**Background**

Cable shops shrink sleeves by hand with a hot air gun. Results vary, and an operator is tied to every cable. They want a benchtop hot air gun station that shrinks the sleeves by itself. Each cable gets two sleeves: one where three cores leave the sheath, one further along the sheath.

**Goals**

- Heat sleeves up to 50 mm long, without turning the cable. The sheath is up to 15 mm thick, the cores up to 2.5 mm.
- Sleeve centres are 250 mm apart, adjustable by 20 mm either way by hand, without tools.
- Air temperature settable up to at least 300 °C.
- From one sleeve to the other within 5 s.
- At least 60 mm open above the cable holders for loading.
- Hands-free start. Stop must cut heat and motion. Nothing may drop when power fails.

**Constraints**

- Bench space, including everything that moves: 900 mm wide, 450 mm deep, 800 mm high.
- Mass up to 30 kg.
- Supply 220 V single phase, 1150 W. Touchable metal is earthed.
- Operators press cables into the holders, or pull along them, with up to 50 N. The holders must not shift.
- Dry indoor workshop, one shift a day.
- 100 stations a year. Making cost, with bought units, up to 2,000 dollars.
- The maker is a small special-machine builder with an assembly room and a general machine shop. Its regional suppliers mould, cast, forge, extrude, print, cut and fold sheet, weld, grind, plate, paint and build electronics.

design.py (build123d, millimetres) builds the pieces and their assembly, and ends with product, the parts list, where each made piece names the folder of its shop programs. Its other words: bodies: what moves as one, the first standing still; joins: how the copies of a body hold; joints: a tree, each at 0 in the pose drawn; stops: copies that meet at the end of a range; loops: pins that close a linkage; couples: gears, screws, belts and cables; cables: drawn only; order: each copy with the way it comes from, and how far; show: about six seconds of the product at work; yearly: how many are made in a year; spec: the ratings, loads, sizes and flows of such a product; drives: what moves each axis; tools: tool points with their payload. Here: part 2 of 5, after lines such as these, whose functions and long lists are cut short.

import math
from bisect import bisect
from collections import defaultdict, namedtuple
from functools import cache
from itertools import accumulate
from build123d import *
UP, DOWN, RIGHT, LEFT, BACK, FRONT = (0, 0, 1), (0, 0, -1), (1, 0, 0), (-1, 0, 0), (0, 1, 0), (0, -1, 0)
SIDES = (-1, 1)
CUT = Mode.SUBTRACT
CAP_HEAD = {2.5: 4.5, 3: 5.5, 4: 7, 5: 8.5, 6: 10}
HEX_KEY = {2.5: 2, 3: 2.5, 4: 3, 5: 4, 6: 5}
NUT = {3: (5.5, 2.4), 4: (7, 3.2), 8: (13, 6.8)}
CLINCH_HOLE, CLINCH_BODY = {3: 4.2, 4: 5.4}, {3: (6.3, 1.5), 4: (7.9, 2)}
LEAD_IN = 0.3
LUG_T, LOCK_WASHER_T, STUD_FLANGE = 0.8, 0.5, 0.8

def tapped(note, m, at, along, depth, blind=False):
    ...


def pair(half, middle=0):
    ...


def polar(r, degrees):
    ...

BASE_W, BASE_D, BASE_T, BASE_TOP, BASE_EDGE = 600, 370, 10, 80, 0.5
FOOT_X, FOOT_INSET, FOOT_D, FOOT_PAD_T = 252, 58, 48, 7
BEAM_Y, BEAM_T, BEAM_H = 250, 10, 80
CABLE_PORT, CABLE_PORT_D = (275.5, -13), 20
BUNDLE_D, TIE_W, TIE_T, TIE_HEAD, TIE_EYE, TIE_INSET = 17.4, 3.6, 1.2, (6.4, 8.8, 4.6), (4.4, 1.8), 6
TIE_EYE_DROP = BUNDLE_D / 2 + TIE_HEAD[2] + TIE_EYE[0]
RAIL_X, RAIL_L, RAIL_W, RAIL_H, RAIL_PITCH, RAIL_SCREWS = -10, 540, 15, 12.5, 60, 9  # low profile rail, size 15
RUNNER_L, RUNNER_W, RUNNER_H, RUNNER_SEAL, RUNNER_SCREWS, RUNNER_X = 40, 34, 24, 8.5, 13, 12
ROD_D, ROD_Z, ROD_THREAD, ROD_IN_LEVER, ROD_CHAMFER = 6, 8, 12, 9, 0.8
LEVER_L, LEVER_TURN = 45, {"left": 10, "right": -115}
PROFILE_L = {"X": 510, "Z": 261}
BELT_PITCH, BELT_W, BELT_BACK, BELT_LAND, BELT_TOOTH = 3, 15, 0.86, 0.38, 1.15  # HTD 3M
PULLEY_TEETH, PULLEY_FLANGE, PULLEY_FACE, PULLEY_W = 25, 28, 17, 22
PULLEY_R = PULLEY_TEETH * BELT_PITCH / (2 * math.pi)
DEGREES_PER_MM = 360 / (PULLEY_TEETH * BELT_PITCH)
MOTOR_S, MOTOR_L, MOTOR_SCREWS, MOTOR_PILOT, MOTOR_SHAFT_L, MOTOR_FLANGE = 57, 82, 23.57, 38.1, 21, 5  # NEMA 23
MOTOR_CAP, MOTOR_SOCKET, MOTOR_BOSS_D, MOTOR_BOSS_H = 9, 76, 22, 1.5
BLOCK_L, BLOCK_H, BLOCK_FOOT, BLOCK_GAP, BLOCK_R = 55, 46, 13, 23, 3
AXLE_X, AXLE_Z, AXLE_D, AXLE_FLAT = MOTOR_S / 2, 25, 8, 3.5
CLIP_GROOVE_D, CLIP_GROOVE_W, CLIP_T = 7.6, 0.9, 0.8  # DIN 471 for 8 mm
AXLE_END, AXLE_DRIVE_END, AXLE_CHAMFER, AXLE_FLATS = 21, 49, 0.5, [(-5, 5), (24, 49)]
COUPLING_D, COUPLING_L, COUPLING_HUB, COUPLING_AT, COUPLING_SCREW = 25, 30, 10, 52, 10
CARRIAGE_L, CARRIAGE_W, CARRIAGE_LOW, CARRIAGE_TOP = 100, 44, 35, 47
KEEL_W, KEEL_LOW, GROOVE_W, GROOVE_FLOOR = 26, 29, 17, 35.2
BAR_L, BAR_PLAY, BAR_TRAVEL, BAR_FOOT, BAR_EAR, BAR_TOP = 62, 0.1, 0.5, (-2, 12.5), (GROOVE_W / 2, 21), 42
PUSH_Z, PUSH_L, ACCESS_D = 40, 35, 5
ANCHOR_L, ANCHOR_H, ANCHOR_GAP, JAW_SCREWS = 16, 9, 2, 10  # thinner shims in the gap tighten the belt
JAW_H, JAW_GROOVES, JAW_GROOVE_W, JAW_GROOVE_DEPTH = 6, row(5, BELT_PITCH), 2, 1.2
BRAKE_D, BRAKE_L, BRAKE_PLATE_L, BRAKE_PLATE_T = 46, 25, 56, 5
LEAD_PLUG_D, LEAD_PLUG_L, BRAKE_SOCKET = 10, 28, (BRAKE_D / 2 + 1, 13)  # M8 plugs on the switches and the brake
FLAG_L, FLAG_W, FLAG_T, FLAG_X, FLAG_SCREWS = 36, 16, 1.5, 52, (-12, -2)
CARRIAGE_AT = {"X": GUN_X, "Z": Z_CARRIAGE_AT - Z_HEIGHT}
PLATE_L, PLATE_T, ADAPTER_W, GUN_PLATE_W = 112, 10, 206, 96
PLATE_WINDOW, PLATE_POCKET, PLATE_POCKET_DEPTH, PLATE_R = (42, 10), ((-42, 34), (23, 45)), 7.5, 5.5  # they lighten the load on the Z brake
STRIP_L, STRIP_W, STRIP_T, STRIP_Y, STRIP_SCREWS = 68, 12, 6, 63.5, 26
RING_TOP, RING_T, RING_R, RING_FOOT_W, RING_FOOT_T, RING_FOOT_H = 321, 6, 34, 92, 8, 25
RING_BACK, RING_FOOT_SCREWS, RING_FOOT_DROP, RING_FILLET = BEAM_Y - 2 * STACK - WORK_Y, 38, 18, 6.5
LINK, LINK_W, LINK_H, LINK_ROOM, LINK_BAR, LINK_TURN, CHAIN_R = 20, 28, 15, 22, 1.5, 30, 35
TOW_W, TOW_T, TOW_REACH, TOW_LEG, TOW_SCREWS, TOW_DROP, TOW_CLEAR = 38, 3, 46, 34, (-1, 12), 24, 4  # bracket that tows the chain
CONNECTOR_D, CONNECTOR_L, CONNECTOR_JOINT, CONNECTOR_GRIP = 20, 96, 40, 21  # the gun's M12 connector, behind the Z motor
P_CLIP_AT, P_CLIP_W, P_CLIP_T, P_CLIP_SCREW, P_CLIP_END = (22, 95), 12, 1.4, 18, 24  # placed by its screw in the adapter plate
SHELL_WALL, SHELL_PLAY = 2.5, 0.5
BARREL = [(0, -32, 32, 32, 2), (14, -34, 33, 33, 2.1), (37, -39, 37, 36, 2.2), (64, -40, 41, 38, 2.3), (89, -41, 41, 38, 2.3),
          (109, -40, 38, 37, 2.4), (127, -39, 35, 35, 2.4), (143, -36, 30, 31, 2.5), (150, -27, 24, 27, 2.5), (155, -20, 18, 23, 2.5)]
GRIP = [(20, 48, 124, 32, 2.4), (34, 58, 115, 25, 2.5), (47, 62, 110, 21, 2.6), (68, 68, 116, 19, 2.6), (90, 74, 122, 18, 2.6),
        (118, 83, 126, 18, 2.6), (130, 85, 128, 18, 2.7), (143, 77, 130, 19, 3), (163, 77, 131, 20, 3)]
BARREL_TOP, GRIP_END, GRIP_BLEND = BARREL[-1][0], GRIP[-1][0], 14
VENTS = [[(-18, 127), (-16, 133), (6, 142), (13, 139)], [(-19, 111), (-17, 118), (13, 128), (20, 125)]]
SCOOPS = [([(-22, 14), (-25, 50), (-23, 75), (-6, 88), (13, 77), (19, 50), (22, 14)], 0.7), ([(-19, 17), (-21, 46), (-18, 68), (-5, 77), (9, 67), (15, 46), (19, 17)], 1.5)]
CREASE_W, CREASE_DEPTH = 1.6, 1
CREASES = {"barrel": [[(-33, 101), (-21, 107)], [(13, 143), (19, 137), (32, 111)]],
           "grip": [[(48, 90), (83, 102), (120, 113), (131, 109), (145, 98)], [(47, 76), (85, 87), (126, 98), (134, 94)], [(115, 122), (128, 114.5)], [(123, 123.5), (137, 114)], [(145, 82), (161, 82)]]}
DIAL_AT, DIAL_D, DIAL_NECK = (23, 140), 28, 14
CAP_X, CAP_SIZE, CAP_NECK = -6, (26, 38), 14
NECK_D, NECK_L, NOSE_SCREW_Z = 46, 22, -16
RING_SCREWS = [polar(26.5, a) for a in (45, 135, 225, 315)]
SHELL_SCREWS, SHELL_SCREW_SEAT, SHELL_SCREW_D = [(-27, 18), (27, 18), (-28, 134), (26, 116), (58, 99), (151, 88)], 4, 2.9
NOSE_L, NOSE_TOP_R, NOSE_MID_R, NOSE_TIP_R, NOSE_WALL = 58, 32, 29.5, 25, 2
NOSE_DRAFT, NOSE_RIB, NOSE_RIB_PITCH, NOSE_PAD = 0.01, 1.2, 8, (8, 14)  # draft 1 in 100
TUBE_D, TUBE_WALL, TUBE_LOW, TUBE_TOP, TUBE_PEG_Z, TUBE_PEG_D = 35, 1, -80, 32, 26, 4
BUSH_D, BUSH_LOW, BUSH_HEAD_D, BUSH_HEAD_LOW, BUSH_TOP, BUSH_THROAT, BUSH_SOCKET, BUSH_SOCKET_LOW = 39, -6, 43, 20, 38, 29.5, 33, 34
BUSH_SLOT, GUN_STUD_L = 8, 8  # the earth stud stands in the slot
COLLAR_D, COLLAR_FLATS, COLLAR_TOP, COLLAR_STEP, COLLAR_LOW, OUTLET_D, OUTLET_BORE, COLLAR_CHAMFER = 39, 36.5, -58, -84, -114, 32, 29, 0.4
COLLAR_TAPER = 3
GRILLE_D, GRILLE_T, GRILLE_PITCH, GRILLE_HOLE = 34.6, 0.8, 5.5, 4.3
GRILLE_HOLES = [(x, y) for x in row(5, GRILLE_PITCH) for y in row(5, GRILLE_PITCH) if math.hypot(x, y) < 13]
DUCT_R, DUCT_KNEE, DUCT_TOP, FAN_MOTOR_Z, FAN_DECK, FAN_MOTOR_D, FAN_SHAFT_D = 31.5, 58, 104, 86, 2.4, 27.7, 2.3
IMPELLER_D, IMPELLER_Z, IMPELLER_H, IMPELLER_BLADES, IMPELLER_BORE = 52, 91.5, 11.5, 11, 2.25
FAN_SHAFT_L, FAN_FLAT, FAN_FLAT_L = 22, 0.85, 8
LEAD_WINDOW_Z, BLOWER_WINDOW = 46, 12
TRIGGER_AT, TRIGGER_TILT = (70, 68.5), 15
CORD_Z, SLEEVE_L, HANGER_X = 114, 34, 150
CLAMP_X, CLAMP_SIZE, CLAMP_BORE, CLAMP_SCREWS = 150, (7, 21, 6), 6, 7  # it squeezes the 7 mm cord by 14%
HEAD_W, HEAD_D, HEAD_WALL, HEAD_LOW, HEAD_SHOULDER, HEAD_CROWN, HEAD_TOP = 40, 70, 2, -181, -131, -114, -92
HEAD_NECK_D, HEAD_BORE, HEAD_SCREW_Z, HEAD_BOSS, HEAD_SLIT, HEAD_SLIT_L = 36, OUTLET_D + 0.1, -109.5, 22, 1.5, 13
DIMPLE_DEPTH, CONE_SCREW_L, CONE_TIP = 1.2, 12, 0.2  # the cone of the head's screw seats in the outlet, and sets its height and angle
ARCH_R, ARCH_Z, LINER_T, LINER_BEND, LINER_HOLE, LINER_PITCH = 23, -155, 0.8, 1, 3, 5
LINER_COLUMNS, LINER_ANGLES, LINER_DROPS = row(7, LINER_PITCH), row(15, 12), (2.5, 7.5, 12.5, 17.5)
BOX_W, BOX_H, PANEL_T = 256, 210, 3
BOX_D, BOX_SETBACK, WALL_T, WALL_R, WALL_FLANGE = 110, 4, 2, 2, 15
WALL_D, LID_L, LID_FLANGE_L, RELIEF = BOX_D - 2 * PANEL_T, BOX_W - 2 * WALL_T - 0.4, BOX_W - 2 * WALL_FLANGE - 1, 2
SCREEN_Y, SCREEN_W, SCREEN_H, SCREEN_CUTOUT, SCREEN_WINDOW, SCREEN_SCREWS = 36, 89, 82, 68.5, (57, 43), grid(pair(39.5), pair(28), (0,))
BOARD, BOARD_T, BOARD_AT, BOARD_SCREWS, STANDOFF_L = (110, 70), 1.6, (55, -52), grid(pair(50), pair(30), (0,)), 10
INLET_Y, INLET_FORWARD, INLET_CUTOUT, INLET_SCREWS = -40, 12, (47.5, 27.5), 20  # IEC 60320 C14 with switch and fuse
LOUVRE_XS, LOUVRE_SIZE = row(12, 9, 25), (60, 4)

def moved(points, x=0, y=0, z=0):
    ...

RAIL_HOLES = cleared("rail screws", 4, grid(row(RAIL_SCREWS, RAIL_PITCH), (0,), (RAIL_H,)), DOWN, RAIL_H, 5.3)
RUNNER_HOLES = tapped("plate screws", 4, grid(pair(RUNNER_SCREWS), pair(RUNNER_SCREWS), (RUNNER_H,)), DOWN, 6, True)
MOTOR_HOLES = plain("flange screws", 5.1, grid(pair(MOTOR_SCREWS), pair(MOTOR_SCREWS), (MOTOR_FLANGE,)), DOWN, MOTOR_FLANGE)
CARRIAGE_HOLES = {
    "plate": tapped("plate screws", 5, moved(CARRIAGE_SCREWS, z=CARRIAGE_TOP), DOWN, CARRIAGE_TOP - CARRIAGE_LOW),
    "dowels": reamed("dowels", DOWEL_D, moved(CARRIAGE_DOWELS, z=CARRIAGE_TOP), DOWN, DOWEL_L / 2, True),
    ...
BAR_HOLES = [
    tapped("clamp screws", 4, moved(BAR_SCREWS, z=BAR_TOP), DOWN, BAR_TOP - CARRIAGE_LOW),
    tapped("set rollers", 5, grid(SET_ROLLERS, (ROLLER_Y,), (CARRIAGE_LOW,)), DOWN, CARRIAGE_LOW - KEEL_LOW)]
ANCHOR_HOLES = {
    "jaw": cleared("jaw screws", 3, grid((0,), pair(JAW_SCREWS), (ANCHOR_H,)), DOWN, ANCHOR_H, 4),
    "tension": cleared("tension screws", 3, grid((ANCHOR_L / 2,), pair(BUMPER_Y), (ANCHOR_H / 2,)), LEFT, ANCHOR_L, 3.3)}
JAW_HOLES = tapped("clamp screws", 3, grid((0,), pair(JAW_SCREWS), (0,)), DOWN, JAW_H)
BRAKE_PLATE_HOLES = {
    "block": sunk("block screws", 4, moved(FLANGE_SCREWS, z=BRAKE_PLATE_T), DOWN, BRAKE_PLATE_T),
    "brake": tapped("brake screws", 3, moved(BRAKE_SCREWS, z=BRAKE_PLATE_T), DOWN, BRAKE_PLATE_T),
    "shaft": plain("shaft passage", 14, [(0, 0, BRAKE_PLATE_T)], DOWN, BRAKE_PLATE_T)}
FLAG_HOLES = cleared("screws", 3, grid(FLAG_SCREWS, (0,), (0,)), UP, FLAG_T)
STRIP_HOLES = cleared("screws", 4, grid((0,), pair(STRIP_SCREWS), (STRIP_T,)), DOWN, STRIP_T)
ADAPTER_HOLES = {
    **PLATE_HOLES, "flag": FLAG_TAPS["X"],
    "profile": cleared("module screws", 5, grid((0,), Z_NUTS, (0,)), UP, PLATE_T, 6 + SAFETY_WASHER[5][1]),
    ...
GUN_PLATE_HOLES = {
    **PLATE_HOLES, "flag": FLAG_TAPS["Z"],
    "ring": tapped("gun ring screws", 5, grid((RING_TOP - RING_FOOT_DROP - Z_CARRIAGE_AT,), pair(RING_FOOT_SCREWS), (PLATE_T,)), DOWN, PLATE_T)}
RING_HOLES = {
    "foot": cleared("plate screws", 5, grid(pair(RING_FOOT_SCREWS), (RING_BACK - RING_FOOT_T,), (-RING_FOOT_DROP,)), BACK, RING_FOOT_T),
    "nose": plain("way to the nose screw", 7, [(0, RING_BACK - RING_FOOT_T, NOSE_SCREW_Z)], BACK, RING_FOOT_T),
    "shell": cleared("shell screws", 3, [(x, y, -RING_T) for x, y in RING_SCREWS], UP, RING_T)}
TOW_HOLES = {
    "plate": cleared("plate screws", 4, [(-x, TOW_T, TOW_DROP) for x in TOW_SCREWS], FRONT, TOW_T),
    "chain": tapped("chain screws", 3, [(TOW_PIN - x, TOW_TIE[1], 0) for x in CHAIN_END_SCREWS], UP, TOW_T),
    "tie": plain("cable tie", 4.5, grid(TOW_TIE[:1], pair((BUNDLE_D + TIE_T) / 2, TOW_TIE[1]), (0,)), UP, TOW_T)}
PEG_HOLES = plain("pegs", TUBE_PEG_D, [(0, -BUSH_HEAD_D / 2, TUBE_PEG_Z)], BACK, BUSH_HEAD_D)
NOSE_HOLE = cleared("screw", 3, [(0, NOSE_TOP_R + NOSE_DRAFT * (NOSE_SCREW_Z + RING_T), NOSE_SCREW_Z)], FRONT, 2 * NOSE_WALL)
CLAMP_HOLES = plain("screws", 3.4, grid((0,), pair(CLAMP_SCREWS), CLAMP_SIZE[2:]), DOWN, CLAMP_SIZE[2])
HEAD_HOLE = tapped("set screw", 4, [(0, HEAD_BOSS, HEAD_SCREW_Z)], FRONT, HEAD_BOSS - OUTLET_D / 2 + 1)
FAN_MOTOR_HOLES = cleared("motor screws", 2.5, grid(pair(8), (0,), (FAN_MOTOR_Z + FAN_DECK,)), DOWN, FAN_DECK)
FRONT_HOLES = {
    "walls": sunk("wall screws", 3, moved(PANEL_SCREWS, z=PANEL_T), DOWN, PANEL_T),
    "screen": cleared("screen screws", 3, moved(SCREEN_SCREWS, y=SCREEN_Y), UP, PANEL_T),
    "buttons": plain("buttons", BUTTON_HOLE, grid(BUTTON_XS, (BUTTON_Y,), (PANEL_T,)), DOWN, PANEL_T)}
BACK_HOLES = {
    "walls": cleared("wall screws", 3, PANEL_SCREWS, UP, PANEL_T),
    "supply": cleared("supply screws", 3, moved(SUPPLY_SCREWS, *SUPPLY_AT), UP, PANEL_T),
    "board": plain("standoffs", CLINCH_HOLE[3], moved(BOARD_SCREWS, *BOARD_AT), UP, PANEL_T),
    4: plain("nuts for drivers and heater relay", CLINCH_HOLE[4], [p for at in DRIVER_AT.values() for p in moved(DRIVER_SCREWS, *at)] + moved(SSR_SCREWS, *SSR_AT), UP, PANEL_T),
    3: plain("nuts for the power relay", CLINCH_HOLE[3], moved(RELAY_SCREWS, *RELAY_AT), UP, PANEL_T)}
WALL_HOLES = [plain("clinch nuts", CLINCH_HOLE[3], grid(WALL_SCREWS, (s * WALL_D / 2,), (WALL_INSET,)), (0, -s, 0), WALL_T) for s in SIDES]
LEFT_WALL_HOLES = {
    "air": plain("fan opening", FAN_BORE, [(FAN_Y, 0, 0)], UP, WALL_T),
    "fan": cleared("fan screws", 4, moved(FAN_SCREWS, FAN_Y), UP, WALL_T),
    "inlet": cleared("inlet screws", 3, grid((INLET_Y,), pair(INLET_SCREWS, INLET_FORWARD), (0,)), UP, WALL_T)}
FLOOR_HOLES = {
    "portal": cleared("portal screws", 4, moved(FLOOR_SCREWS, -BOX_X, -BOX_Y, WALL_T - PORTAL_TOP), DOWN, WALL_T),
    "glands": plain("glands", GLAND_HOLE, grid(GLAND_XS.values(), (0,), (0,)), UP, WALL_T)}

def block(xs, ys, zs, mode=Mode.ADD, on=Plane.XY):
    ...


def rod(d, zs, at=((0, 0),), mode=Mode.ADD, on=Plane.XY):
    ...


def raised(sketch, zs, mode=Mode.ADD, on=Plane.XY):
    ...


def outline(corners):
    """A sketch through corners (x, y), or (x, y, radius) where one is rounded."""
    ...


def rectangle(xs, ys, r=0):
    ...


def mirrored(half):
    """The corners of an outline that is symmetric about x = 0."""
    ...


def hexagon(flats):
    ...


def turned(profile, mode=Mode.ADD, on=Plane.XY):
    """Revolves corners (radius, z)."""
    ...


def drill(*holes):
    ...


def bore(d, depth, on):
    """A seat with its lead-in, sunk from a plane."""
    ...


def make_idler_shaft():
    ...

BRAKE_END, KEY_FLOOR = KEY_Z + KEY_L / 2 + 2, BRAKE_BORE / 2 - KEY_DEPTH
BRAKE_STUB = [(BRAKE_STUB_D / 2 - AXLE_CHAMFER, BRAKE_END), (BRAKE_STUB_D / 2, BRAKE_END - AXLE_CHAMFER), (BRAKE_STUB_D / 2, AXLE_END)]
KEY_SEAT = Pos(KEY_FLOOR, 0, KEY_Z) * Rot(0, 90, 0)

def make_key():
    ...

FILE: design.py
@cache
def make_brake_shaft():
    with BuildPart() as shaft:
        add(make_idler_shaft())
        turned([(0, BRAKE_END), *BRAKE_STUB, (0, AXLE_END)])
        add(KEY_SEAT * make_key(), mode=CUT)
    return shaft.part


# across the carriage, for the roller bar's foot and for its ear: from y, to y, and up to z
BAR_ROOMS = [(pair(CARRIAGE_W / 2), CARRIAGE_LOW + 0.5), ((GROOVE_W / 2, CARRIAGE_W / 2), BAR_TOP)]


@cache
def make_carriage():
    length = pair(CARRIAGE_L / 2)
    with BuildPart() as carriage:
        block(length, pair(CARRIAGE_W / 2), (CARRIAGE_LOW, CARRIAGE_TOP))
        block(length, pair(KEEL_W / 2), (KEEL_LOW, CARRIAGE_LOW))
        block(length, pair(GROOVE_W / 2), (GROOVE_FLOOR, CARRIAGE_TOP), CUT)  # the belt's tails lie here
        for ys, top in BAR_ROOMS:
            block(pair(BAR_L / 2), ys, (KEEL_LOW, top), CUT)
        drill(*CARRIAGE_HOLES.values())
    return carriage.part


@cache
def make_roller_bar():
    length = pair(BAR_L / 2 - BAR_PLAY)
    with BuildPart() as bar:
        block(length, BAR_FOOT, (KEEL_LOW, CARRIAGE_LOW))
        block(length, BAR_EAR, (CARRIAGE_LOW, BAR_TOP))
        drill(*BAR_HOLES)
    return bar.part


@cache
def make_belt_anchor():
    with BuildPart() as anchor:
        block(pair(ANCHOR_L / 2), pair(CARRIAGE_W / 2), (0, ANCHOR_H))
        drill(*ANCHOR_HOLES.values())
    return anchor.part


@cache
def make_belt_jaw():
    with BuildPart() as jaw:
        block(pair(ANCHOR_L / 2), pair(KEEL_W / 2), (-JAW_H, 0))
        for x in JAW_GROOVES:  # HTD 3M teeth
            block(pair(JAW_GROOVE_W / 2, x), pair(KEEL_W), (-JAW_GROOVE_DEPTH, 0), CUT)
        drill(JAW_HOLES)
    return jaw.part


BRAKE_PLATE_OUTLINE = rectangle(pair(BRAKE_PLATE_L / 2), pair(BLOCK_H / 2), BLOCK_R)
FLAG_OUTLINE = rectangle(pair(FLAG_L / 2), pair(FLAG_W / 2), 2)


@cache
def make_brake_plate():
    with BuildPart() as plate:
        raised(outline(BRAKE_PLATE_OUTLINE), (0, BRAKE_PLATE_T))
        drill(*BRAKE_PLATE_HOLES.values())
    return plate.part


@cache
def make_home_flag():
    with BuildPart() as flag:
        raised(outline(FLAG_OUTLINE), (0, FLAG_T))
        drill(FLAG_HOLES)
    return flag.part


@cache
def make_adapter_plate():
    with BuildPart() as plate:
        block(pair(PLATE_L / 2), pair(ADAPTER_W / 2), (0, PLATE_T))
        drill(*ADAPTER_HOLES.values())
    return plate.part


@cache
def make_square_strip():
    with BuildPart() as strip:
        block(pair(STRIP_W / 2), pair(STRIP_L / 2), (0, STRIP_T))
        drill(STRIP_HOLES)
    return strip.part


@cache
def make_chain_bracket():
    t = TOW_T
    with BuildPart() as bracket:
        raised(outline([(0, 0, 2 * t), (TOW_REACH, 0), (TOW_REACH, t), (t, t, t), (t, TOW_LEG), (0, TOW_LEG)]), pair(TOW_W / 2), on=Plane.YZ)
        drill(*TOW_HOLES.values())
    return bracket.part


GUN_PLATE_POCKETS = [(*map(pair, PLATE_WINDOW), PLATE_T), *[(PLATE_POCKET[0], sorted(s * y for y in PLATE_POCKET[1]), PLATE_POCKET_DEPTH) for s in SIDES]]


@cache
def make_gun_plate():
    with BuildPart() as plate:
        block(pair(PLATE_L / 2), pair(GUN_PLATE_W / 2), (0, PLATE_T))
        for xs, ys, depth in GUN_PLATE_POCKETS:
            raised(outline(rectangle(xs, ys, PLATE_R)), (0, depth), CUT)
        drill(*GUN_PLATE_HOLES.values())
    return plate.part


RING_OUTLINE = mirrored([(RING_R, -RING_R, RING_R - 0.5), (RING_R, RING_BACK - RING_FOOT_T, RING_FILLET), (RING_FOOT_W / 2, RING_BACK - RING_FOOT_T), (RING_FOOT_W / 2, RING_BACK)])
RING_BORE = NECK_D + 0.2


@cache
def make_gun_ring():
    with BuildPart() as ring:
        raised(outline(RING_OUTLINE), (-RING_T, 0))
        block(pair(RING_FOOT_W / 2), (RING_BACK - RING_FOOT_T, RING_BACK), (-RING_FOOT_H, 0))
        bore(RING_BORE, RING_T, Plane.XY)
        drill(*RING_HOLES.values())
    return ring.part


# ---------------------------------------------------------------- gun shells: x along the grip, y up the barrel, z out of the parting
BARREL_AXIS = Plane((0, 0, 0), x_dir=(1, 0, 0), z_dir=(0, 1, 0))
CORD_AXIS = Plane((GRIP_END, CORD_Z, 0), x_dir=(0, 1, 0), z_dir=(1, 0, 0))
DIAL_FACE = Plane((*DIAL_AT, 0), x_dir=(0, 0, 1), z_dir=(1, 1, 0))
TRIGGER_SEAT = Plane((*TRIGGER_AT, 0), x_dir=(*polar(1, TRIGGER_TILT), 0), z_dir=UP)
HANGER_SEAT = Plane((HANGER_X, GRIP[-1][2], 0), x_dir=(1, 0, 0), z_dir=(0, 1, 0))


def even(rows, count):
    """Rows at even steps, on curves through the given ones that never overshoot them."""
    steps = [math.hypot(b[0] - a[0], max(abs(v - u) for u, v in zip(a[1:4], b[1:4]))) for a, b in zip(rows, rows[1:])]
    rates = [[(v - u) / h for u, v in zip(a, b)] for a, b, h in zip(rows, rows[1:], steps)]
    slopes = [rates[0], *([2 * p * q / (p + q) if p * q > 0 else 0 for p, q in zip(a, b)] for a, b in zip(rates, rates[1:])), rates[-1]]
    starts, out = [0, *accumulate(steps)], []
    for i in range(count):
        s = i * starts[-1] / (count - 1)
        k = min(bisect(starts, s), len(steps)) - 1
        t, h = (s - starts[k]) / steps[k], steps[k]
        out.append([(1 + 2 * t) * (1 - t) ** 2 * a + t * (1 - t) ** 2 * h * p + t * t * (3 - 2 * t) * b + t * t * (t - 1) * h * q for a, b, p, q in zip(rows[k], rows[k + 1], slopes[k], slopes[k + 1])])
    return out


def arch(station, low, high, depth, fullness, floor, point):
    """Half a superellipse that stands on the parting."""
    middle, half, power = (low + high) / 2, (high - low) / 2, 2 / fullness
    turns = [k * math.pi / 400 for k in range(1, 400)]
    fine = [point(station, middle + half * math.copysign(abs(math.cos(t)) ** power, math.cos(t)), floor + (depth - floor) * math.sin(t) ** power) for t in turns]
    fine = [point(station, high, floor), *fine, point(station, low, floor)]
    run = [0, *accumulate((b - a).length for a, b in zip(fine, fine[1:]))]
    spots = [(bisect(run, run[-1] * k / 12) - 1, run[-1] * k / 12) for k in range(1, 12)]
    points = [fine[0], *(fine[i] + (fine[i + 1] - fine[i]) * ((s - run[i]) / (run[i + 1] - run[i])) for i, s in spots), fine[-1]]
    curve = Edge.make_spline(points, [Vector(0, 0, way * run[-1] / 12) for way in (1, -1)], parameters=list(range(13)), scale=False)
    return Face(Wire([curve, Edge.make_line(fine[-1], fine[0])]))


@cache
def half_body(name, wall=0):
    """The front half of the barrel or the grip; with a wall, what lies that far under its skin."""
    rows, point = (BARREL, lambda s, a, z: Vector(a, s, z)) if name == "barrel" else (GRIP, Vector)
    near = [(rows[max(k - 1, 0)], rows[min(k + 1, len(rows) - 1)]) for k in range(len(rows))]
    rows = [[r[0], *(r[i] + way * wall * math.hypot(1, (b[i] - a[i]) / (b[0] - a[0])) for i, way in ((1, 1), (2, -1), (3, -1))), r[4]] for r, (a, b) in zip(rows, near)]
    rows[0][0] += wall
    rows[-1][0] -= wall
    with BuildPart() as body:
        loft([arch(*r, -1 if wall == SHELL_WALL else 0, point) for r in even(rows, 20 if name == "barrel" else 32)])
        if name == "barrel":
            block(pair(50), pair(50), (-wall, 30), CUT, DIAL_FACE)
    return body.part


def relief(name, sketch, depth):
    """What an outline takes out of the skin."""
    with BuildPart() as tool:
        raised(sketch, (6, 45))
        add(half_body(name, depth), mode=CUT)
    return tool.part


def crease(points):
    """A narrow band along a line of points."""
    ways = [(Vector(b) - Vector(a)).normalized() for a, b in zip(points, points[1:])]
    across = [(a + b).normalized().cross(Vector(UP)) * CREASE_W / 2 for a, b in zip([ways[0], *ways], [*ways, ways[-1]])]
    return outline([tuple(Vector(p) + n * s)[:2] for s in SIDES for p, n in list(zip(points, across))[::s]])


def scoop(points):
    with BuildSketch() as shape:
        with BuildLine():
            Spline(*points)
            Line(points[-1], points[0])
        make_face()
    return shape.sketch

@cache
def shell_blank():
    """What both shells share: skin, air slots, ribs, bosses and the openings on the parting."""
    wall, play = SHELL_WALL, SHELL_PLAY / 2
    with BuildPart() as barrel_ribs:
        block(pair(45), pair(3.5, TUBE_PEG_Z), (0, 45))
        block((-45, DUCT_R - 8), pair(1, DUCT_KNEE + 6), (0, 45))
        block(pair(45), (DUCT_TOP, DUCT_TOP + 2), (0, 45))
        rod(8, (0, 45), SHELL_SCREWS[:4])
        rod(7, (0, 12), RING_SCREWS, on=BARREL_AXIS)
        add(half_body("barrel", wall - 0.5), mode=Mode.INTERSECT)
    with BuildPart() as grip_ribs:
        rod(8, (0, 30), SHELL_SCREWS[4:])
        block(pair(17), (-3, 21), (0, 10), on=TRIGGER_SEAT)
        for x in pair(16):
            block(pair(1, x), (-3, 21), (0, 30), on=TRIGGER_SEAT)
        add(half_body("grip", wall / 2), mode=Mode.INTERSECT)
    with BuildPart() as shell:
        add(half_body("barrel"))
        add(half_body("grip"))
        fillet(shell.edges(Select.NEW).sort_by(SortBy.LENGTH)[-1], GRIP_BLEND)
        for points, depth in SCOOPS:
            add(relief("barrel", scoop(points), depth), mode=CUT)
        for name, lines in CREASES.items():
            for line in lines:
                add(relief(name, crease(line), CREASE_DEPTH), mode=CUT)
        add(half_body("barrel", wall), mode=CUT)
        add(half_body("grip", wall), mode=CUT)
        for vent in VENTS:
            raised(outline([(*p, 0.8) for p in vent]), (15, 45), CUT)
        add(barrel_ribs.part)
        add(grip_ribs.part)
        with BuildSketch(BARREL_AXIS):
            Circle(NECK_D / 2)
            Rectangle(NECK_D, NECK_D, align=(Align.CENTER, Align.MIN), mode=CUT)
        extrude(amount=-NECK_L)
        rod(BUSH_D, (BUSH_LOW, BUSH_TOP), mode=CUT, on=BARREL_AXIS)  # the shells' screws clamp the bush on both lands
        rod(BUSH_HEAD_D, (BUSH_HEAD_LOW, BUSH_TOP), mode=CUT, on=BARREL_AXIS)
        rod(TUBE_D + 3, (-NECK_L, 0), mode=CUT, on=BARREL_AXIS)  # air gap round the tube
        rod(TUBE_PEG_D, (0, BUSH_HEAD_D / 2 + 3.3), [(0, TUBE_PEG_Z)], CUT)
        rod(2 * DUCT_R + SHELL_PLAY, (DUCT_KNEE, DUCT_KNEE + 10), mode=CUT, on=BARREL_AXIS)
        rod(36, pair(4, DUCT_TOP), mode=CUT, on=BARREL_AXIS)  # the fan's eye
        rod(4, pair(4, DUCT_TOP), [(DUCT_R + 2.5, 0)], CUT, BARREL_AXIS)  # way for the dial's lead
        block((0, TUBE_D / 2 + GUN_STUD_L + 3), pair(3.5, TUBE_PEG_Z), (0, BUSH_SLOT / 2), CUT)  # room for the earth stud
        rod(CAP_NECK + SHELL_PLAY, pair(4, BARREL_TOP), [(CAP_X, 0)], CUT, BARREL_AXIS)
        block(pair(DIAL_NECK / 2 + play), pair(DIAL_NECK / 2 + play), pair(4), CUT, DIAL_FACE)
        block(pair(1.8 + play, CAP_X - CAP_NECK / 2), pair(1.5 + play), pair(4, BARREL_TOP), CUT, BARREL_AXIS)
        rod(10, pair(4), mode=CUT, on=CORD_AXIS)
        rod(5, pair(5), mode=CUT, on=HANGER_SEAT)
        block(pair(15 + play), (5 - play, 19), (-1, 7 + play), CUT, TRIGGER_SEAT)
        block(pair(13.3), (-6, 5), (-1, 5.3), CUT, TRIGGER_SEAT)
        block(pair(9), (19, 22), (-1, 4), CUT, TRIGGER_SEAT)
        rod(3, (0, 10), RING_SCREWS, CUT, BARREL_AXIS)  # M3 inserts, moulded in
    return shell.part


@cache
def make_front_shell():
    with BuildPart() as shell:
        add(shell_blank())
        rod(SHELL_SCREW_D, (0, 10.5), SHELL_SCREWS, CUT)
    return shell.part


@cache
def make_rear_shell():
    blank = shell_blank().mirror(Plane.XY)
    with BuildPart() as saddle:  # under the cord clamp
        block(pair(CLAMP_SIZE[0] / 2, CLAMP_X), pair(CLAMP_SIZE[1] / 2, CORD_Z), (-30, 0))
        add(half_body("grip", SHELL_WALL / 2).mirror(Plane.XY), mode=Mode.INTERSECT)
        rod(CLAMP_BORE, (-30, 0), mode=CUT, on=CORD_AXIS)
        rod(SHELL_SCREW_D, (-9, 0), moved(CLAMP_HOLES.at, CLAMP_X, CORD_Z), CUT)
    with BuildPart() as shell:
        add(blank)
        add(saddle.part)
        rod(3.2, (-SHELL_SCREW_SEAT, 0), SHELL_SCREWS, CUT)
        rod(5.9, (-45, -SHELL_SCREW_SEAT), SHELL_SCREWS, CUT)
        rod(3, (-NECK_D / 2, -TUBE_D / 2), [(0, NOSE_SCREW_Z)], CUT)  # M3 insert, moulded in
    return shell.part


@cache
def make_cord_clamp():
    length, width, height = CLAMP_SIZE
    with BuildPart() as clamp:
        block(pair(length / 2), pair(width / 2), (0, height))
        rod(CLAMP_BORE, pair(length), mode=CUT, on=Plane.YZ)
        drill(CLAMP_HOLES)
    return clamp.part


@cache
def make_rear_cap():
    with BuildPart() as cap:
        raised(outline(rectangle(pair(CAP_SIZE[0] / 2), pair(CAP_SIZE[1] / 2), 10)), (0, 2.5))
        fillet(cap.edges().group_by(Axis.Z)[-1], 1)
        rod(CAP_NECK, (-SHELL_WALL - 2, 0))
        block(pair(1.8, -CAP_NECK / 2), pair(1.5), (-SHELL_WALL, 0))  # key
        rod(CAP_NECK + 4, (-SHELL_WALL - 2, -SHELL_WALL - SHELL_PLAY))
    return cap.part


def nose_form(wall):
    """The nose's outside, or what lies a wall under it."""
    top, tip = -RING_T, wall - RING_T - NOSE_L
    corner = (NOSE_TIP_R - 0.8 * wall, tip)
    with BuildPart() as form:
        with BuildSketch(Plane.XZ) as section:
            with BuildLine():
                ThreePointArc((NOSE_TOP_R - wall, top), (NOSE_MID_R - wall, top - NOSE_L / 2), corner)
                Polyline(corner, (0, tip), (0, top), (NOSE_TOP_R - wall, top))
            make_face()
            fillet(section.vertices().sort_by_distance((*corner, 0))[0], 3 - wall)
        revolve(axis=Axis.Z)
    return form.part


@cache
def make_nose():
    top = -RING_T
    with BuildPart() as rib:
        for drop in (0, NOSE_L):
            with BuildSketch(Plane.XY.offset(top - drop)):
                with Locations((RING_BORE / 2 + NOSE_DRAFT * (NECK_L + top - drop), 0)):
                    Rectangle(10, NOSE_RIB + 2 * NOSE_DRAFT * drop, align=(Align.MIN, Align.CENTER))
        loft()
    with BuildPart() as ribs:  # four pairs centre it on the shells' neck
        with Locations(*[Rot(0, 0, a) * Pos(0, y) for a in range(0, 360, 90) for y in pair(NOSE_RIB_PITCH / 2)]):
            add(rib.part)
        add(nose_form(NOSE_WALL / 2), mode=Mode.INTERSECT)
    with BuildPart() as nose:
        add(nose_form(0))
        for drop in (0, NOSE_PAD[1]):  # seat for the screw
            with BuildSketch(Plane.XY.offset(top - drop)):
                with Locations((0, NOSE_TOP_R - NOSE_DRAFT * drop)):
                    Rectangle(NOSE_PAD[0] - 2 * NOSE_DRAFT * drop, 2 * NOSE_WALL, align=(Align.CENTER, Align.MAX))
        loft()
        add(nose_form(NOSE_WALL), mode=CUT)
        add(ribs.part)
        rod(COLLAR_D + 2, (top - NOSE_L, top), mode=CUT)
        drill(NOSE_HOLE)
    return nose.part


@cache
def make_heater_tube():
    with BuildPart() as tube:
        turned(rectangle((TUBE_D / 2 - TUBE_WALL, TUBE_D / 2), (TUBE_LOW, TUBE_TOP)))
        drill(PEG_HOLES)
    return tube.part


BUSH_OUTSIDE = [(BUSH_D / 2 - LEAD_IN, BUSH_LOW), (BUSH_D / 2, BUSH_LOW + LEAD_IN), (BUSH_D / 2, BUSH_HEAD_LOW), (BUSH_HEAD_D / 2, BUSH_HEAD_LOW), (BUSH_HEAD_D / 2, BUSH_TOP)]
BUSH_BORE = [(TUBE_D / 2 + LEAD_IN, BUSH_LOW), (TUBE_D / 2, BUSH_LOW + LEAD_IN), (TUBE_D / 2, TUBE_TOP), (BUSH_THROAT / 2, TUBE_TOP)]
BUSH_MOUTH = [(BUSH_SOCKET / 2 + LEAD_IN, BUSH_TOP), (BUSH_SOCKET / 2, BUSH_TOP - LEAD_IN), (BUSH_SOCKET / 2, BUSH_SOCKET_LOW), (BUSH_THROAT / 2, BUSH_SOCKET_LOW)]


@cache
def make_heater_bush():
    """Ceramic: it holds the tube upstream of the coil, and keeps it off the shells and the duct."""
    with BuildPart() as bush:
        turned(BUSH_OUTSIDE + BUSH_MOUTH + BUSH_BORE[::-1])
        with BuildSketch(Plane.YZ.offset(TUBE_D / 2 - 1)):
            SlotCenterPoint((0, BUSH_LOW), (0, TUBE_PEG_Z), BUSH_SLOT)
        extrude(amount=BUSH_HEAD_D, mode=CUT)
        drill(PEG_HOLES)
    return bush.part


COLLAR_SEAT = TUBE_LOW - GRILLE_T
COLLAR_OUTSIDE = [(OUTLET_D / 2 - COLLAR_CHAMFER, COLLAR_LOW), (OUTLET_D / 2, COLLAR_LOW + COLLAR_CHAMFER), (OUTLET_D / 2, COLLAR_STEP - COLLAR_TAPER), (COLLAR_D / 2, COLLAR_STEP), (COLLAR_D / 2, COLLAR_TOP)]
COLLAR_INSIDE = [(TUBE_D / 2, COLLAR_TOP), (TUBE_D / 2, COLLAR_SEAT), (OUTLET_BORE / 2, COLLAR_SEAT), (OUTLET_BORE / 2, COLLAR_LOW)]
DIMPLE = Plane((0, OUTLET_D / 2 - DIMPLE_DEPTH, HEAD_SCREW_Z), z_dir=BACK)


@cache
def make_collar():
    with BuildPart() as collar:
        turned(COLLAR_OUTSIDE + COLLAR_INSIDE)
        with BuildSketch():
            RegularPolygon(COLLAR_FLATS / 2, 8, major_radius=False, rotation=22.5)
        extrude(amount=COLLAR_LOW, mode=Mode.INTERSECT)
        turned([(0, 0), (2, 2), (0, 2)], CUT, DIMPLE)
    return collar.part


@cache
def make_grille():
    with BuildPart() as grille:
        with BuildSketch():
            Circle(GRILLE_D / 2)
            with Locations(*GRILLE_HOLES):
                Rectangle(GRILLE_HOLE, GRILLE_HOLE, mode=CUT)
        extrude(amount=GRILLE_T)
    return grille.part


@cache
def make_fan_duct():
    spigot, w, cup, deck = BUSH_SOCKET / 2 - 0.1, 1.6, FAN_MOTOR_D / 2 + 0.25, FAN_MOTOR_Z + FAN_DECK
    with BuildPart() as duct:
        turned([(spigot - w, BUSH_SOCKET_LOW), (spigot - 0.5, BUSH_SOCKET_LOW), (spigot, BUSH_SOCKET_LOW + 0.5), (spigot, BUSH_TOP), (spigot + w, BUSH_TOP), (DUCT_R, DUCT_KNEE), (DUCT_R, DUCT_TOP),
                (DUCT_R - w, DUCT_TOP), (DUCT_R - w, DUCT_KNEE + 0.5), (spigot - w, BUSH_TOP + 0.5)])
        turned([(5.1, FAN_MOTOR_Z), (cup, FAN_MOTOR_Z), (cup, deck - 18), (cup + w, deck - 18), (cup + w, deck), (5.1, deck)])
        with BuildSketch(Plane.XY.offset(deck)):  # guide vanes, which carry the motor's cup
            with PolarLocations((cup + DUCT_R) / 2, 6, 30):
                Rectangle(DUCT_R - cup - w, 1.4)
        extrude(amount=-18)
        for s in SIDES:  # lugs against turning
            block((DUCT_R - 8, DUCT_R + 1), (s * 19, s * 24), pair(2, DUCT_KNEE + 6))
        rod(2 * DUCT_R + 5, (TUBE_TOP, DUCT_TOP), mode=Mode.INTERSECT)
        rod(7, (0, DUCT_R), [(0, LEAD_WINDOW_Z)], CUT, Plane.YZ)  # ways for the mains leads and, apart from them, the blower's
        rod(4.5, (0, DUCT_R), [(-BLOWER_WINDOW, LEAD_WINDOW_Z)], CUT, Plane.YZ)
        drill(FAN_MOTOR_HOLES)
    return duct.part


@cache
def make_impeller():
    with BuildPart() as impeller:
        turned([(0, 0), (IMPELLER_D / 2, 0), (IMPELLER_D / 2, 1.5), (7, 1.5), (3.5, 7), (0, 7)])
        with BuildSketch():
            with PolarLocations(IMPELLER_D / 2 - 8, IMPELLER_BLADES):
                Rectangle(15, 1.2, rotation=30)
        extrude(amount=IMPELLER_H)
        rod(IMPELLER_BORE, (0, 7), mode=CUT)
        block((FAN_FLAT, 2), pair(1.5), (0, 7))
    return impeller.part


def octagon(width, depth, corner):
    return outline(mirrored([(width / 2 - corner, -depth / 2), (width / 2, corner - depth / 2), (width / 2, depth / 2 - corner), (width / 2 - corner, depth / 2)]))


def hood(inset, neck, past=0):
    """The head's outer form, or with an inset its room."""
    skirt, crown = octagon(HEAD_W - 2 * inset, HEAD_D - 2 * inset, 1), octagon(HEAD_W - 2 * inset, HEAD_NECK_D + 2 - 2 * inset, 7 - inset / 2)
    with BuildPart() as form:
        raised(skirt, (HEAD_LOW - past, HEAD_SHOULDER - inset / 2))
        loft([Pos(0, 0, HEAD_SHOULDER - inset / 2) * skirt, Pos(0, 0, HEAD_CROWN - inset) * crown], ruled=True)
        if inset:
            fillet(form.edges().group_by(Axis.Z)[-1], 0.8)
        rod(neck, (HEAD_CROWN - inset, HEAD_TOP + past))
        if not inset:
            fillet(form.edges().filter_by(GeomType.CIRCLE).sort_by(Axis.Z)[0], 0.8)
    return form.part


def arch_room(r, half_width):
    with BuildPart() as room:
        rod(2 * r, pair(half_width), [(0, ARCH_Z)], on=Plane.YZ)
        block(pair(half_width), pair(r), (HEAD_LOW - 5, ARCH_Z))
    return room.part


@cache
def head_casting():
    with BuildPart() as casting:
        add(hood(0, HEAD_NECK_D))
        raised(outline(mirrored([(14, 9), (4.5, HEAD_BOSS, 2)])), (HEAD_SHOULDER, HEAD_TOP))  # boss for the set screw
        add(hood(HEAD_WALL, OUTLET_BORE, 1), mode=CUT)
        add(arch_room(ARCH_R + LINER_T, HEAD_W), mode=CUT)
    return casting.part


@cache
def make_head():
    with BuildPart() as head:
        add(head_casting())
        bore(HEAD_BORE, HEAD_TOP - COLLAR_LOW, Plane.XY.offset(HEAD_TOP))  # its floor stops on the outlet's rim
        with BuildSketch(Plane.XZ):
            with Locations((0, HEAD_TOP)):
                SlotOverall(2 * HEAD_SLIT_L, HEAD_SLIT, rotation=90)
        extrude(amount=HEAD_NECK_D, mode=CUT)
        drill(HEAD_HOLE)
    return head.part


@cache
def make_liner():
    t, r = LINER_T, ARCH_R
    leg = [(r, ARCH_Z), (r, HEAD_LOW - t, LINER_BEND + t), (HEAD_D / 2, HEAD_LOW - t), (HEAD_D / 2, HEAD_LOW), (r + t, HEAD_LOW, LINER_BEND), (r + t, ARCH_Z)]
    with BuildPart() as liner:
        with BuildSketch(Plane.YZ):
            with Locations((0, ARCH_Z)):
                Circle(r + t)
                Circle(r, mode=CUT)
                Rectangle(HEAD_D, HEAD_D, align=(Align.CENTER, Align.MAX), mode=CUT)
            for s in SIDES:
                add(outline([(s * c[0], *c[1:]) for c in leg]))
        extrude(amount=HEAD_W / 2, both=True)
        jets = [Pos(x, 0, ARCH_Z) * Rot(a, 0, 0) for x in LINER_COLUMNS for a in LINER_ANGLES]
        jets += [Pos(x, 0, ARCH_Z - drop) * Rot(s * 90, 0, 0) for x in LINER_COLUMNS for drop in LINER_DROPS for s in SIDES]
        with Locations(*[jet * Pos(0, 0, r) for jet in jets]):
            Cylinder(LINER_HOLE / 2, 4 * t, mode=CUT)
    return liner.part


@cache
def make_controller_board():
    with BuildPart() as board:
        block(pair(BOARD[0] / 2), pair(BOARD[1] / 2), (0, BOARD_T))
        rod(3.2, (0, BOARD_T), BOARD_SCREWS, CUT)
    return board.part


# ---------------------------------------------------------------- control box: each wall lies with its outside on z = 0
SCREEN_OPENING = rectangle(pair(SCREEN_CUTOUT / 2), pair(SCREEN_CUTOUT / 2, SCREEN_Y), 1.5)
INLET_OPENING = rectangle(pair(INLET_CUTOUT[0] / 2, INLET_Y), pair(INLET_CUTOUT[1] / 2, INLET_FORWARD), 2)
LOUVRES = [rectangle(pair(LOUVRE_SIZE[1] / 2, x), pair(LOUVRE_SIZE[0] / 2), 1.5) for x in LOUVRE_XS]
WALL_WEB, LID_EAR = WALL_D / 2 - WALL_R - WALL_T, WALL_D / 2 - WALL_T - 0.2


def wall_channel(length):
    y, t = WALL_D / 2, WALL_T
    raised(outline(mirrored([(y, 0, WALL_R + t), (y, WALL_FLANGE), (y - t, WALL_FLANGE), (y - t, t, WALL_R)])), pair(length / 2), on=Plane.YZ)
    drill(*WALL_HOLES)


def lid_features():
    """Roof and floor reach between the side walls' flanges with an ear at each end."""
    wall_channel(LID_FLANGE_L)
    block(pair(LID_L / 2), pair(WALL_WEB - 1), (0, WALL_T))
    for s in SIDES:
        root, tip = s * (LID_FLANGE_L / 2 + RELIEF), s * LID_L / 2
        raised(outline([(root, -LID_EAR), (tip, -LID_EAR, WALL_R), (tip, LID_EAR, WALL_R), (root, LID_EAR)]), (0, WALL_T))


@cache
def make_box_roof():
    with BuildPart() as roof:
        lid_features()
    return roof.part


@cache
def make_box_floor():
    with BuildPart() as floor:
        lid_features()
        drill(*FLOOR_HOLES.values())
    return floor.part


@cache
def make_left_wall():
    with BuildPart() as wall:
        wall_channel(BOX_H)
        raised(outline(INLET_OPENING), (0, WALL_T), CUT)
        drill(*LEFT_WALL_HOLES.values())
    return wall.part


@cache
def make_right_wall():
    with BuildPart() as wall:
        wall_channel(BOX_H)
        for louvre in LOUVRES:
            raised(outline(louvre), (0, WALL_T), CUT)
    return wall.part


@cache
def make_front_panel():
    with BuildPart() as panel:
        block(pair(BOX_W / 2), pair(BOX_H / 2), (0, PANEL_T))
        raised(outline(SCREEN_OPENING), (0, PANEL_T), CUT)
        drill(*FRONT_HOLES.values())
    return panel.part


@cache
def make_back_panel():
    with BuildPart() as panel:
        block(pair(BOX_W / 2), pair(BOX_H / 2), (0, PANEL_T))
        drill(*BACK_HOLES.values())
    return panel.part


# ---------------------------------------------------------------- standard parts
def shank(m, length):
    return [(0, -length), (0.38 * m, -length), (m / 2, 0.12 * m - length)]


@cache
def cap_screw(m, length):
    r = CAP_HEAD[m] / 2
    with BuildPart() as screw:
        turned([*shank(m, length), (m / 2, 0), (r, 0), (r, 0.9 * m), (r - 0.1 * m, m), (0, m)])
        raised(hexagon(HEX_KEY[m]), (0.45 * m, m), CUT)
    return screw.part


@cache
def button_screw(m, length):
    with BuildPart() as screw:
        turned([*shank(m, length), (m / 2, 0), (0.95 * m, 0), (0.95 * m, 0.08 * m), (0.86 * m, 0.22 * m), (0.42 * m, 0.55 * m), (0, 0.55 * m)])
        raised(hexagon(HEX_KEY[m] - 0.5 - 0.5 * (m > 4)), (0.15 * m, m), CUT)
    return screw.part


@cache
def sunk_screw(m, length):
    with BuildPart() as screw:
        turned([*shank(m, length), (m / 2, -0.62 * m), (1.12 * m, 0), (0, 0)])
        raised(hexagon(HEX_KEY[m] - 0.5), (-0.4 * m, 0), CUT)
    return screw.part


@cache
def set_screw(m, length):
    with BuildPart() as screw:
        turned([*shank(m, length), (m / 2, 0), (0, 0)])
        raised(hexagon(m / 2), (-m / 2, 0), CUT)
    return screw.part


@cache
def make_push_screw():
    """ISO 4017 M4, threaded up to its head."""
    with BuildPart() as screw:
        turned([*shank(4, PUSH_L), (2, 0), (0, 0)])
        raised(hexagon(NUT[4][0]), (0, 2.8))
    return screw.part


@cache
def make_cone_screw():
    """ISO 4027 M4, from the point that its cone would come to."""
    end = CONE_TIP + CONE_SCREW_L
    with BuildPart() as screw:
        turned([(0, CONE_TIP), (CONE_TIP, CONE_TIP), (2, 2), (2, end), (0, end)])
        raised(hexagon(2), (end - 2.5, end), CUT)
    return screw.part


@cache
def tapping_screw(d, length):
    with BuildPart() as screw:
        turned([(0, -length), (0.1 * d, -length), (d / 2, 0.8 * d - length), (d / 2, 0), (0.95 * d, 0), (0.95 * d, 0.48 * d), (0.62 * d, 0.83 * d), (0, 0.83 * d)])
        block(pair(d / 2), pair(d / 9), (0.35 * d, d), CUT)
        block(pair(d / 9), pair(d / 2), (0.35 * d, d), CUT)
    return screw.part


@cache
def nut(m):
    with BuildPart() as part:
        raised(hexagon(NUT[m][0]), (0, NUT[m][1]))
        rod(m, (0, NUT[m][1]), mode=CUT)
    return part.part


@cache
def ring(outside, inside, low, high):
    with BuildPart() as part:
        turned(rectangle((inside / 2, outside / 2), (low, high)))
    return part.part


@cache
def pin(d, length):
    with BuildPart() as part:
        rod(d, (0, length))
        chamfer(part.edges().filter_by(GeomType.CIRCLE), 0.5)
    return part.part


@cache
def panel_nut(thread, flats, low, high):
    with BuildPart() as part:
        raised(hexagon(flats), (low, high))
        rod(thread, (low, high), mode=CUT)
    return part.part


@cache
def square_nut(m, side, height):
    with BuildPart() as part:
        block(pair(side / 2), pair(side / 2), (0, height))
        rod(m, (0, height), mode=CUT)
    return part.part


@cache
def clinch_nut(m):
    d, height = CLINCH_BODY[m]
    with BuildPart() as part:
        rod(d, (0, height))
        rod(CLINCH_HOLE[m], (-0.9, 0))
        rod(m, (-0.9, height), mode=CUT)
    return part.part


@cache
def make_circlip():
    with BuildPart() as clip:
        rod(10.2, (0, CLIP_T), [(0, -0.2)])
        raised(outline(rectangle(pair(3), (3, 7), 1.2)), (0, CLIP_T))
        rod(CLIP_GROOVE_D, (0, CLIP_T), mode=CUT)
        block(pair(0.4), (0, 8), (0, CLIP_T), CUT)
        rod(1.2, (0, CLIP_T), [(-1.7, 5.6), (1.7, 5.6)], CUT)
    return clip.part


def lug_mouth(m, beyond=0):
    """Where the wire leaves a ring lug."""
    return 3.5 * m + beyond, 0, m / 2 + 0.2


@cache
def ring_lug(m):
    end, _, z = lug_mouth(m)
    with BuildPart() as terminal:
        rod(2 * m, (0, LUG_T))
        block((0, end), pair(m / 2), (0, LUG_T))
        rod(m, (2 * m, end), [(0, z)], on=Plane.YZ)
        rod(m + 0.3, (0, LUG_T), mode=CUT)
    return terminal.part


@cache
def weld_stud(m, length):
    with BuildPart() as stud:
        rod(m + 1.5, (0, STUD_FLANGE))
        rod(m, (0, STUD_FLANGE + length))
    return stud.part


@cache
def make_port_bush():
    bore_r, r = CABLE_PORT_D / 2 - 1, CABLE_PORT_D / 2 - 0.03
    with BuildPart() as bush:
        turned([(bore_r, -1, 0.6), (r + 1.5, -1), (r + 1.5, 0), (r, 0), (r, BEAM_T), (bore_r, BEAM_T, 0.6)])
    return bush.part


@cache
def make_p_clip():
    loop = [(0, CONNECTOR_D / 2 + P_CLIP_T)]
    with BuildPart() as clip:
        rod(CONNECTOR_D + 2 * P_CLIP_T, pair(P_CLIP_W / 2), loop, on=Plane.XZ)
        raised(outline([(0, -P_CLIP_W / 2), (P_CLIP_END, -P_CLIP_W / 2, 4), (P_CLIP_END, P_CLIP_W / 2, 4), (0, P_CLIP_W / 2)]), (0, 2 * P_CLIP_T))
        rod(CONNECTOR_D, pair(P_CLIP_W), loop, CUT, Plane.XZ)
        rod(5.3, (0, 2 * P_CLIP_T), [(P_CLIP_SCREW, 0)], CUT)
    return clip.part


@cache
def make_eye_tie():
    r, (length, width, height), (eye, eye_t) = BUNDLE_D / 2, TIE_HEAD, TIE_EYE
    back = -r - (TIE_T + length) / 2
    with BuildPart() as tie:
        rod(BUNDLE_D + 2 * TIE_T, pair(TIE_W / 2), on=Plane.XZ)
        block((-r - TIE_T, 0), pair(TIE_W / 2), (-r - TIE_T, 0))
        rod(BUNDLE_D, pair(TIE_W), mode=CUT, on=Plane.XZ)
        block((-r, 0), pair(TIE_W), (-r, 0), CUT)
        block((back, back + length), pair(width / 2), (-r - height, -r))
        block((back, back + eye_t), pair(0.7 * eye), (-TIE_EYE_DROP, -r))
        rod(2 * eye, (back, back + eye_t), [(0, -TIE_EYE_DROP)], on=Plane.YZ)
        rod(eye, (back, 0), [(0, -TIE_EYE_DROP)], CUT, Plane.YZ)
    return tie.part


@cache
def make_cable_tie():
    """Drawn round the cables and through the chain bracket, whose top is z = 0."""
    y, top = BUNDLE_D / 2, LINK_H - LINK_BAR
    with BuildPart() as tie:
        for t, mode in ((TIE_T, Mode.ADD), (0, CUT)):
            raised(outline(mirrored([(y + t, -TOW_T - t, 0.5 + t), (y + t, top + t, 3 + t)])), pair(TIE_W / 2), mode, Plane.YZ)
        block(pair(3), pair(TIE_HEAD[0] / 2), (-TOW_T - TIE_HEAD[2], -TOW_T))
    return tie.part


# ---------------------------------------------------------------- bought units
STUD_LOW, STUD_TOP = 30, BASE_TOP - 1


@cache
def make_foot():
    r = FOOT_D / 2 - 3
    with BuildPart() as foot:
        turned([(0, FOOT_PAD_T), (r, FOOT_PAD_T), (r, FOOT_PAD_T + 4, 1.5), (11, 24, 1), (4, 24), (4, STUD_TOP - 1), (3, STUD_TOP), (0, STUD_TOP)])
        raised(hexagon(13), (24, STUD_LOW))
    return foot.part


def rail_section(play=0):
    y = RAIL_W / 2 + play
    return outline(mirrored([(y, 0), (y, 2.5), (y - 1.5, 4), (y - 1.5, 5.5 - play), (y, 7 - play), (y, RAIL_H - 1 + play), (y - 1, RAIL_H + play)]))


@cache
def make_rail():
    with BuildPart() as rail:
        raised(rail_section(), pair(RAIL_L / 2), on=Plane.YZ)
        drill(RAIL_HOLES)
    return rail.part


@cache
def make_runner():
    with BuildPart() as runner:
        block(pair(RUNNER_L / 2), pair(RUNNER_W / 2), (4.5, RUNNER_H))
        raised(rail_section(0.04), pair(RUNNER_L), CUT, Plane.YZ)
        drill(RUNNER_HOLES)
    return runner.part


@cache
def make_runner_seal():
    with BuildPart() as seal:
        raised(outline(rectangle(pair(RUNNER_W / 2 - 0.5), (3.5, RUNNER_H - 1), 0.8)), pair(RUNNER_L / 2 + RUNNER_SEAL), on=Plane.YZ)
        block(pair(RUNNER_L / 2), pair(RUNNER_W), (4.5, RUNNER_H), CUT)
        raised(rail_section(0.1), pair(RUNNER_L), CUT, Plane.YZ)
    return seal.part


@cache
def make_lever():
    with BuildPart() as lever:
        for x, z, w, h in ((0, 14, 9, 7), (14, 17, 7.5, 6), (29, 23, 8, 6), (LEVER_L, 27, 9, 5.5)):
            with BuildSketch(Plane.YZ.offset(x)):
                with Locations((0, z)):
                    RectangleRounded(w, h, 2.5)
        loft()
        turned([(0, ROD_IN_LEVER), (ROD_D / 2, ROD_IN_LEVER), (ROD_D / 2, 0), (5.2, 0), (5.2, 3.5), (7, 3.5), (6.2, 22, 1.5), (3, 22), (3, 20.5), (0, 20.5)])
    return lever.part


PEDAL_AT, PEDAL_HINGE = (255, 116, BASE_TOP), (0, 84, 14)


@cache
def make_pedal_base():
    with BuildPart() as base:
        raised(outline(rectangle(pair(29), (0, 96), 4)), (0, 5))
        block(pair(27.9), (10, 92), (5, 13))
        block(pair(27.9), (74, 92), (13, 19))
        rod(4, pair(30), [PEDAL_HINGE[1:]], on=Plane.YZ)
        rod(7, (-104, -90), [(0, 8)], on=Plane.XZ)
    return base.part


@cache
def make_pedal_treadle():
    with BuildPart() as treadle:
        raised(outline([(1, 11), (92, 8), (92, 23), (6, 23, 4)]), pair(30), on=Plane.YZ)
        raised(outline([(2.6, 7), (93, 7), (93, 21), (7.5, 21, 2)]), pair(28), CUT, Plane.YZ)
        rod(4.1, pair(30), [PEDAL_HINGE[1:]], CUT, Plane.YZ)
    return treadle.part


MOTOR_PLUG = (-10, -MOTOR_S / 2 - 11, MOTOR_SOCKET)

@cache
def make_motor():
    with BuildPart() as motor:
        raised(octagon(MOTOR_S, MOTOR_S, 6), (MOTOR_FLANGE, MOTOR_CAP))
        raised(octagon(MOTOR_S - 0.8, MOTOR_S - 0.8, 6), (MOTOR_CAP, MOTOR_L - MOTOR_CAP))
        raised(octagon(MOTOR_S, MOTOR_S, 6), (MOTOR_L - MOTOR_CAP, MOTOR_L))
        with BuildSketch():
            with GridLocations(MOTOR_S, MOTOR_S, 2, 2):
                RectangleRounded(19.4, 19.4, 4.7)
        extrude(amount=MOTOR_L, mode=CUT)
        raised(outline(rectangle(pair(MOTOR_S / 2), pair(MOTOR_S / 2), 3)), (0, MOTOR_FLANGE))
        rod(MOTOR_PILOT, (-1.6, 0))
        rod(MOTOR_BOSS_D, (MOTOR_L, MOTOR_L + MOTOR_BOSS_H))
        block(pair(8, MOTOR_PLUG[0]), (-MOTOR_S / 2 - 4, 0), pair(3, MOTOR_SOCKET + 0.5))
        rod(AXLE_D + 0.1, (-2, 20), mode=CUT)
        drill(MOTOR_HOLES)
    return motor.part


@cache
def make_motor_shaft():
    with BuildPart() as shaft:
        rod(AXLE_D, (-MOTOR_SHAFT_L, 19.9))
        chamfer(shaft.edges().group_by(Axis.Z)[0], AXLE_CHAMFER)
        block((AXLE_FLAT, AXLE_D), pair(AXLE_D), (-MOTOR_SHAFT_L, -5), CUT)
    return shaft.part


@cache
def make_motor_plug():
    with BuildPart() as plug:
        block(pair(7, MOTOR_PLUG[0]), (MOTOR_PLUG[1], -MOTOR_S / 2 - 4), pair(3.5, MOTOR_SOCKET))
        block(pair(2, MOTOR_PLUG[0]), (MOTOR_PLUG[1] + 1, -MOTOR_S / 2 - 1), (MOTOR_SOCKET + 3.5, MOTOR_SOCKET + 5))
    return plug.part


@cache
def make_lead_plug():
    r = LEAD_PLUG_D / 2
    with BuildPart() as plug:
        turned([(0, 0), (4, 0), (4, 3), (r, 3), (r, 11), (r - 0.5, 11), (r - 0.5, 21), (2.5, LEAD_PLUG_L), (0, LEAD_PLUG_L)])
    return plug.part


CONNECTOR_TAIL = [(0, 0), (5.5, 0), (7, 5), (8.5, 5), (8.5, 14), (CONNECTOR_D / 2, 14)]


@cache
def make_gun_socket():
    with BuildPart() as socket:
        turned([*CONNECTOR_TAIL, (CONNECTOR_D / 2, CONNECTOR_JOINT), (6, CONNECTOR_JOINT), (6, CONNECTOR_JOINT + 8), (0, CONNECTOR_JOINT + 8)])
    return socket.part


@cache
def make_gun_plug():
    r, nut_end = CONNECTOR_D / 2, CONNECTOR_JOINT + 13
    coupling = [(r, nut_end + 1), (r - 1, nut_end + 1), (r - 1, nut_end), (r, nut_end), (r, CONNECTOR_JOINT, 1), (6, CONNECTOR_JOINT), (6, CONNECTOR_JOINT + 8), (0, CONNECTOR_JOINT + 8)]
    with BuildPart() as plug:
        turned([(x, CONNECTOR_L - z) for x, z in CONNECTOR_TAIL] + coupling)
    return plug.part


def sector(r0, r1, middle, spread):
    with BuildSketch() as shape:
        Circle(r1)
        Circle(r0, mode=CUT)
        add(outline([(0, 0), polar(2 * r1, middle - spread / 2), polar(2 * r1, middle + spread / 2)]), mode=Mode.INTERSECT)
    return shape.sketch


@cache
def make_coupling_hub():
    gap = COUPLING_L / 2 - COUPLING_HUB
    with BuildPart() as hub:
        turned(rectangle((AXLE_D / 2, COUPLING_D / 2), (gap, COUPLING_L / 2)))
        for a in (45, 225):
            raised(sector(7, COUPLING_D / 2, a, 50), (0.5 - gap, gap))
        drill(tapped("set screw", 4, [(COUPLING_D / 2, 0, COUPLING_SCREW)], LEFT, COUPLING_D / 2))
    return hub.part


@cache
def make_coupling_spider():
    gap = pair(COUPLING_L / 2 - COUPLING_HUB)
    with BuildPart() as spider:
        turned(rectangle((AXLE_D / 2 + 0.3, COUPLING_D / 2 - 0.3), gap))
        for a in range(45, 360, 90):
            raised(sector(7, COUPLING_D, a, 50), gap, CUT)
    return spider.part


@cache
def make_pulley():
    tip, face = PULLEY_R - BELT_LAND, PULLEY_FACE / 2
    with BuildPart() as pulley:
        with BuildSketch():
            Circle(tip)
            with PolarLocations(tip, PULLEY_TEETH):
                SlotOverall(2.6, 2.1, mode=CUT)
        extrude(amount=face, both=True)
        for s in SIDES:
            rod(PULLEY_FLANGE, (s * face, s * (face + 1.2)))
        rod(16, pair(PULLEY_W / 2))
        rod(AXLE_D, pair(PULLEY_W), mode=CUT)
        drill(tapped("set screw", 4, [(PULLEY_R, 0, 0)], LEFT, PULLEY_R))
    return pulley.part


def pulley_span(axis):
    return PROFILE_L[axis] + 2 * AXLE_X


def belt_phase(axis):
    """How far the first tooth lies past the top of the idler, when one lies at the carriage's middle."""
    return (CARRIAGE_AT[axis] + pulley_span(axis) / 2) % BELT_PITCH


@cache
def belt(axis):
    """Its two tails meet in the carriage's groove."""
    span, wrap = pulley_span(axis), math.pi * PULLEY_R

    def point(s, out):
        turns, s = divmod(s, span + wrap)
        x, y = (s - span, PULLEY_R + out) if s < span else polar(PULLEY_R + out, 90 - (s - span) * DEGREES_PER_MM)
        return (x + span / 2) * (-1) ** turns, y * (-1) ** turns

    tooth = [(-0.95, 0), (-0.45, BELT_TOOTH), (0.45, BELT_TOOTH), (0.95, 0)]
    teeth = [point(belt_phase(axis) + k * BELT_PITCH + s, -BELT_LAND - depth) for k in range(round(2 * (span + wrap) / BELT_PITCH)) for s, depth in tooth]
    with BuildSketch() as back:
        SlotCenterToCenter(span, 2 * (PULLEY_R + BELT_BACK))
    with BuildPart() as loop:
        raised(Face(back.face().outer_wire(), [Wire.make_polygon(teeth)]), pair(BELT_W / 2))
    return loop.part
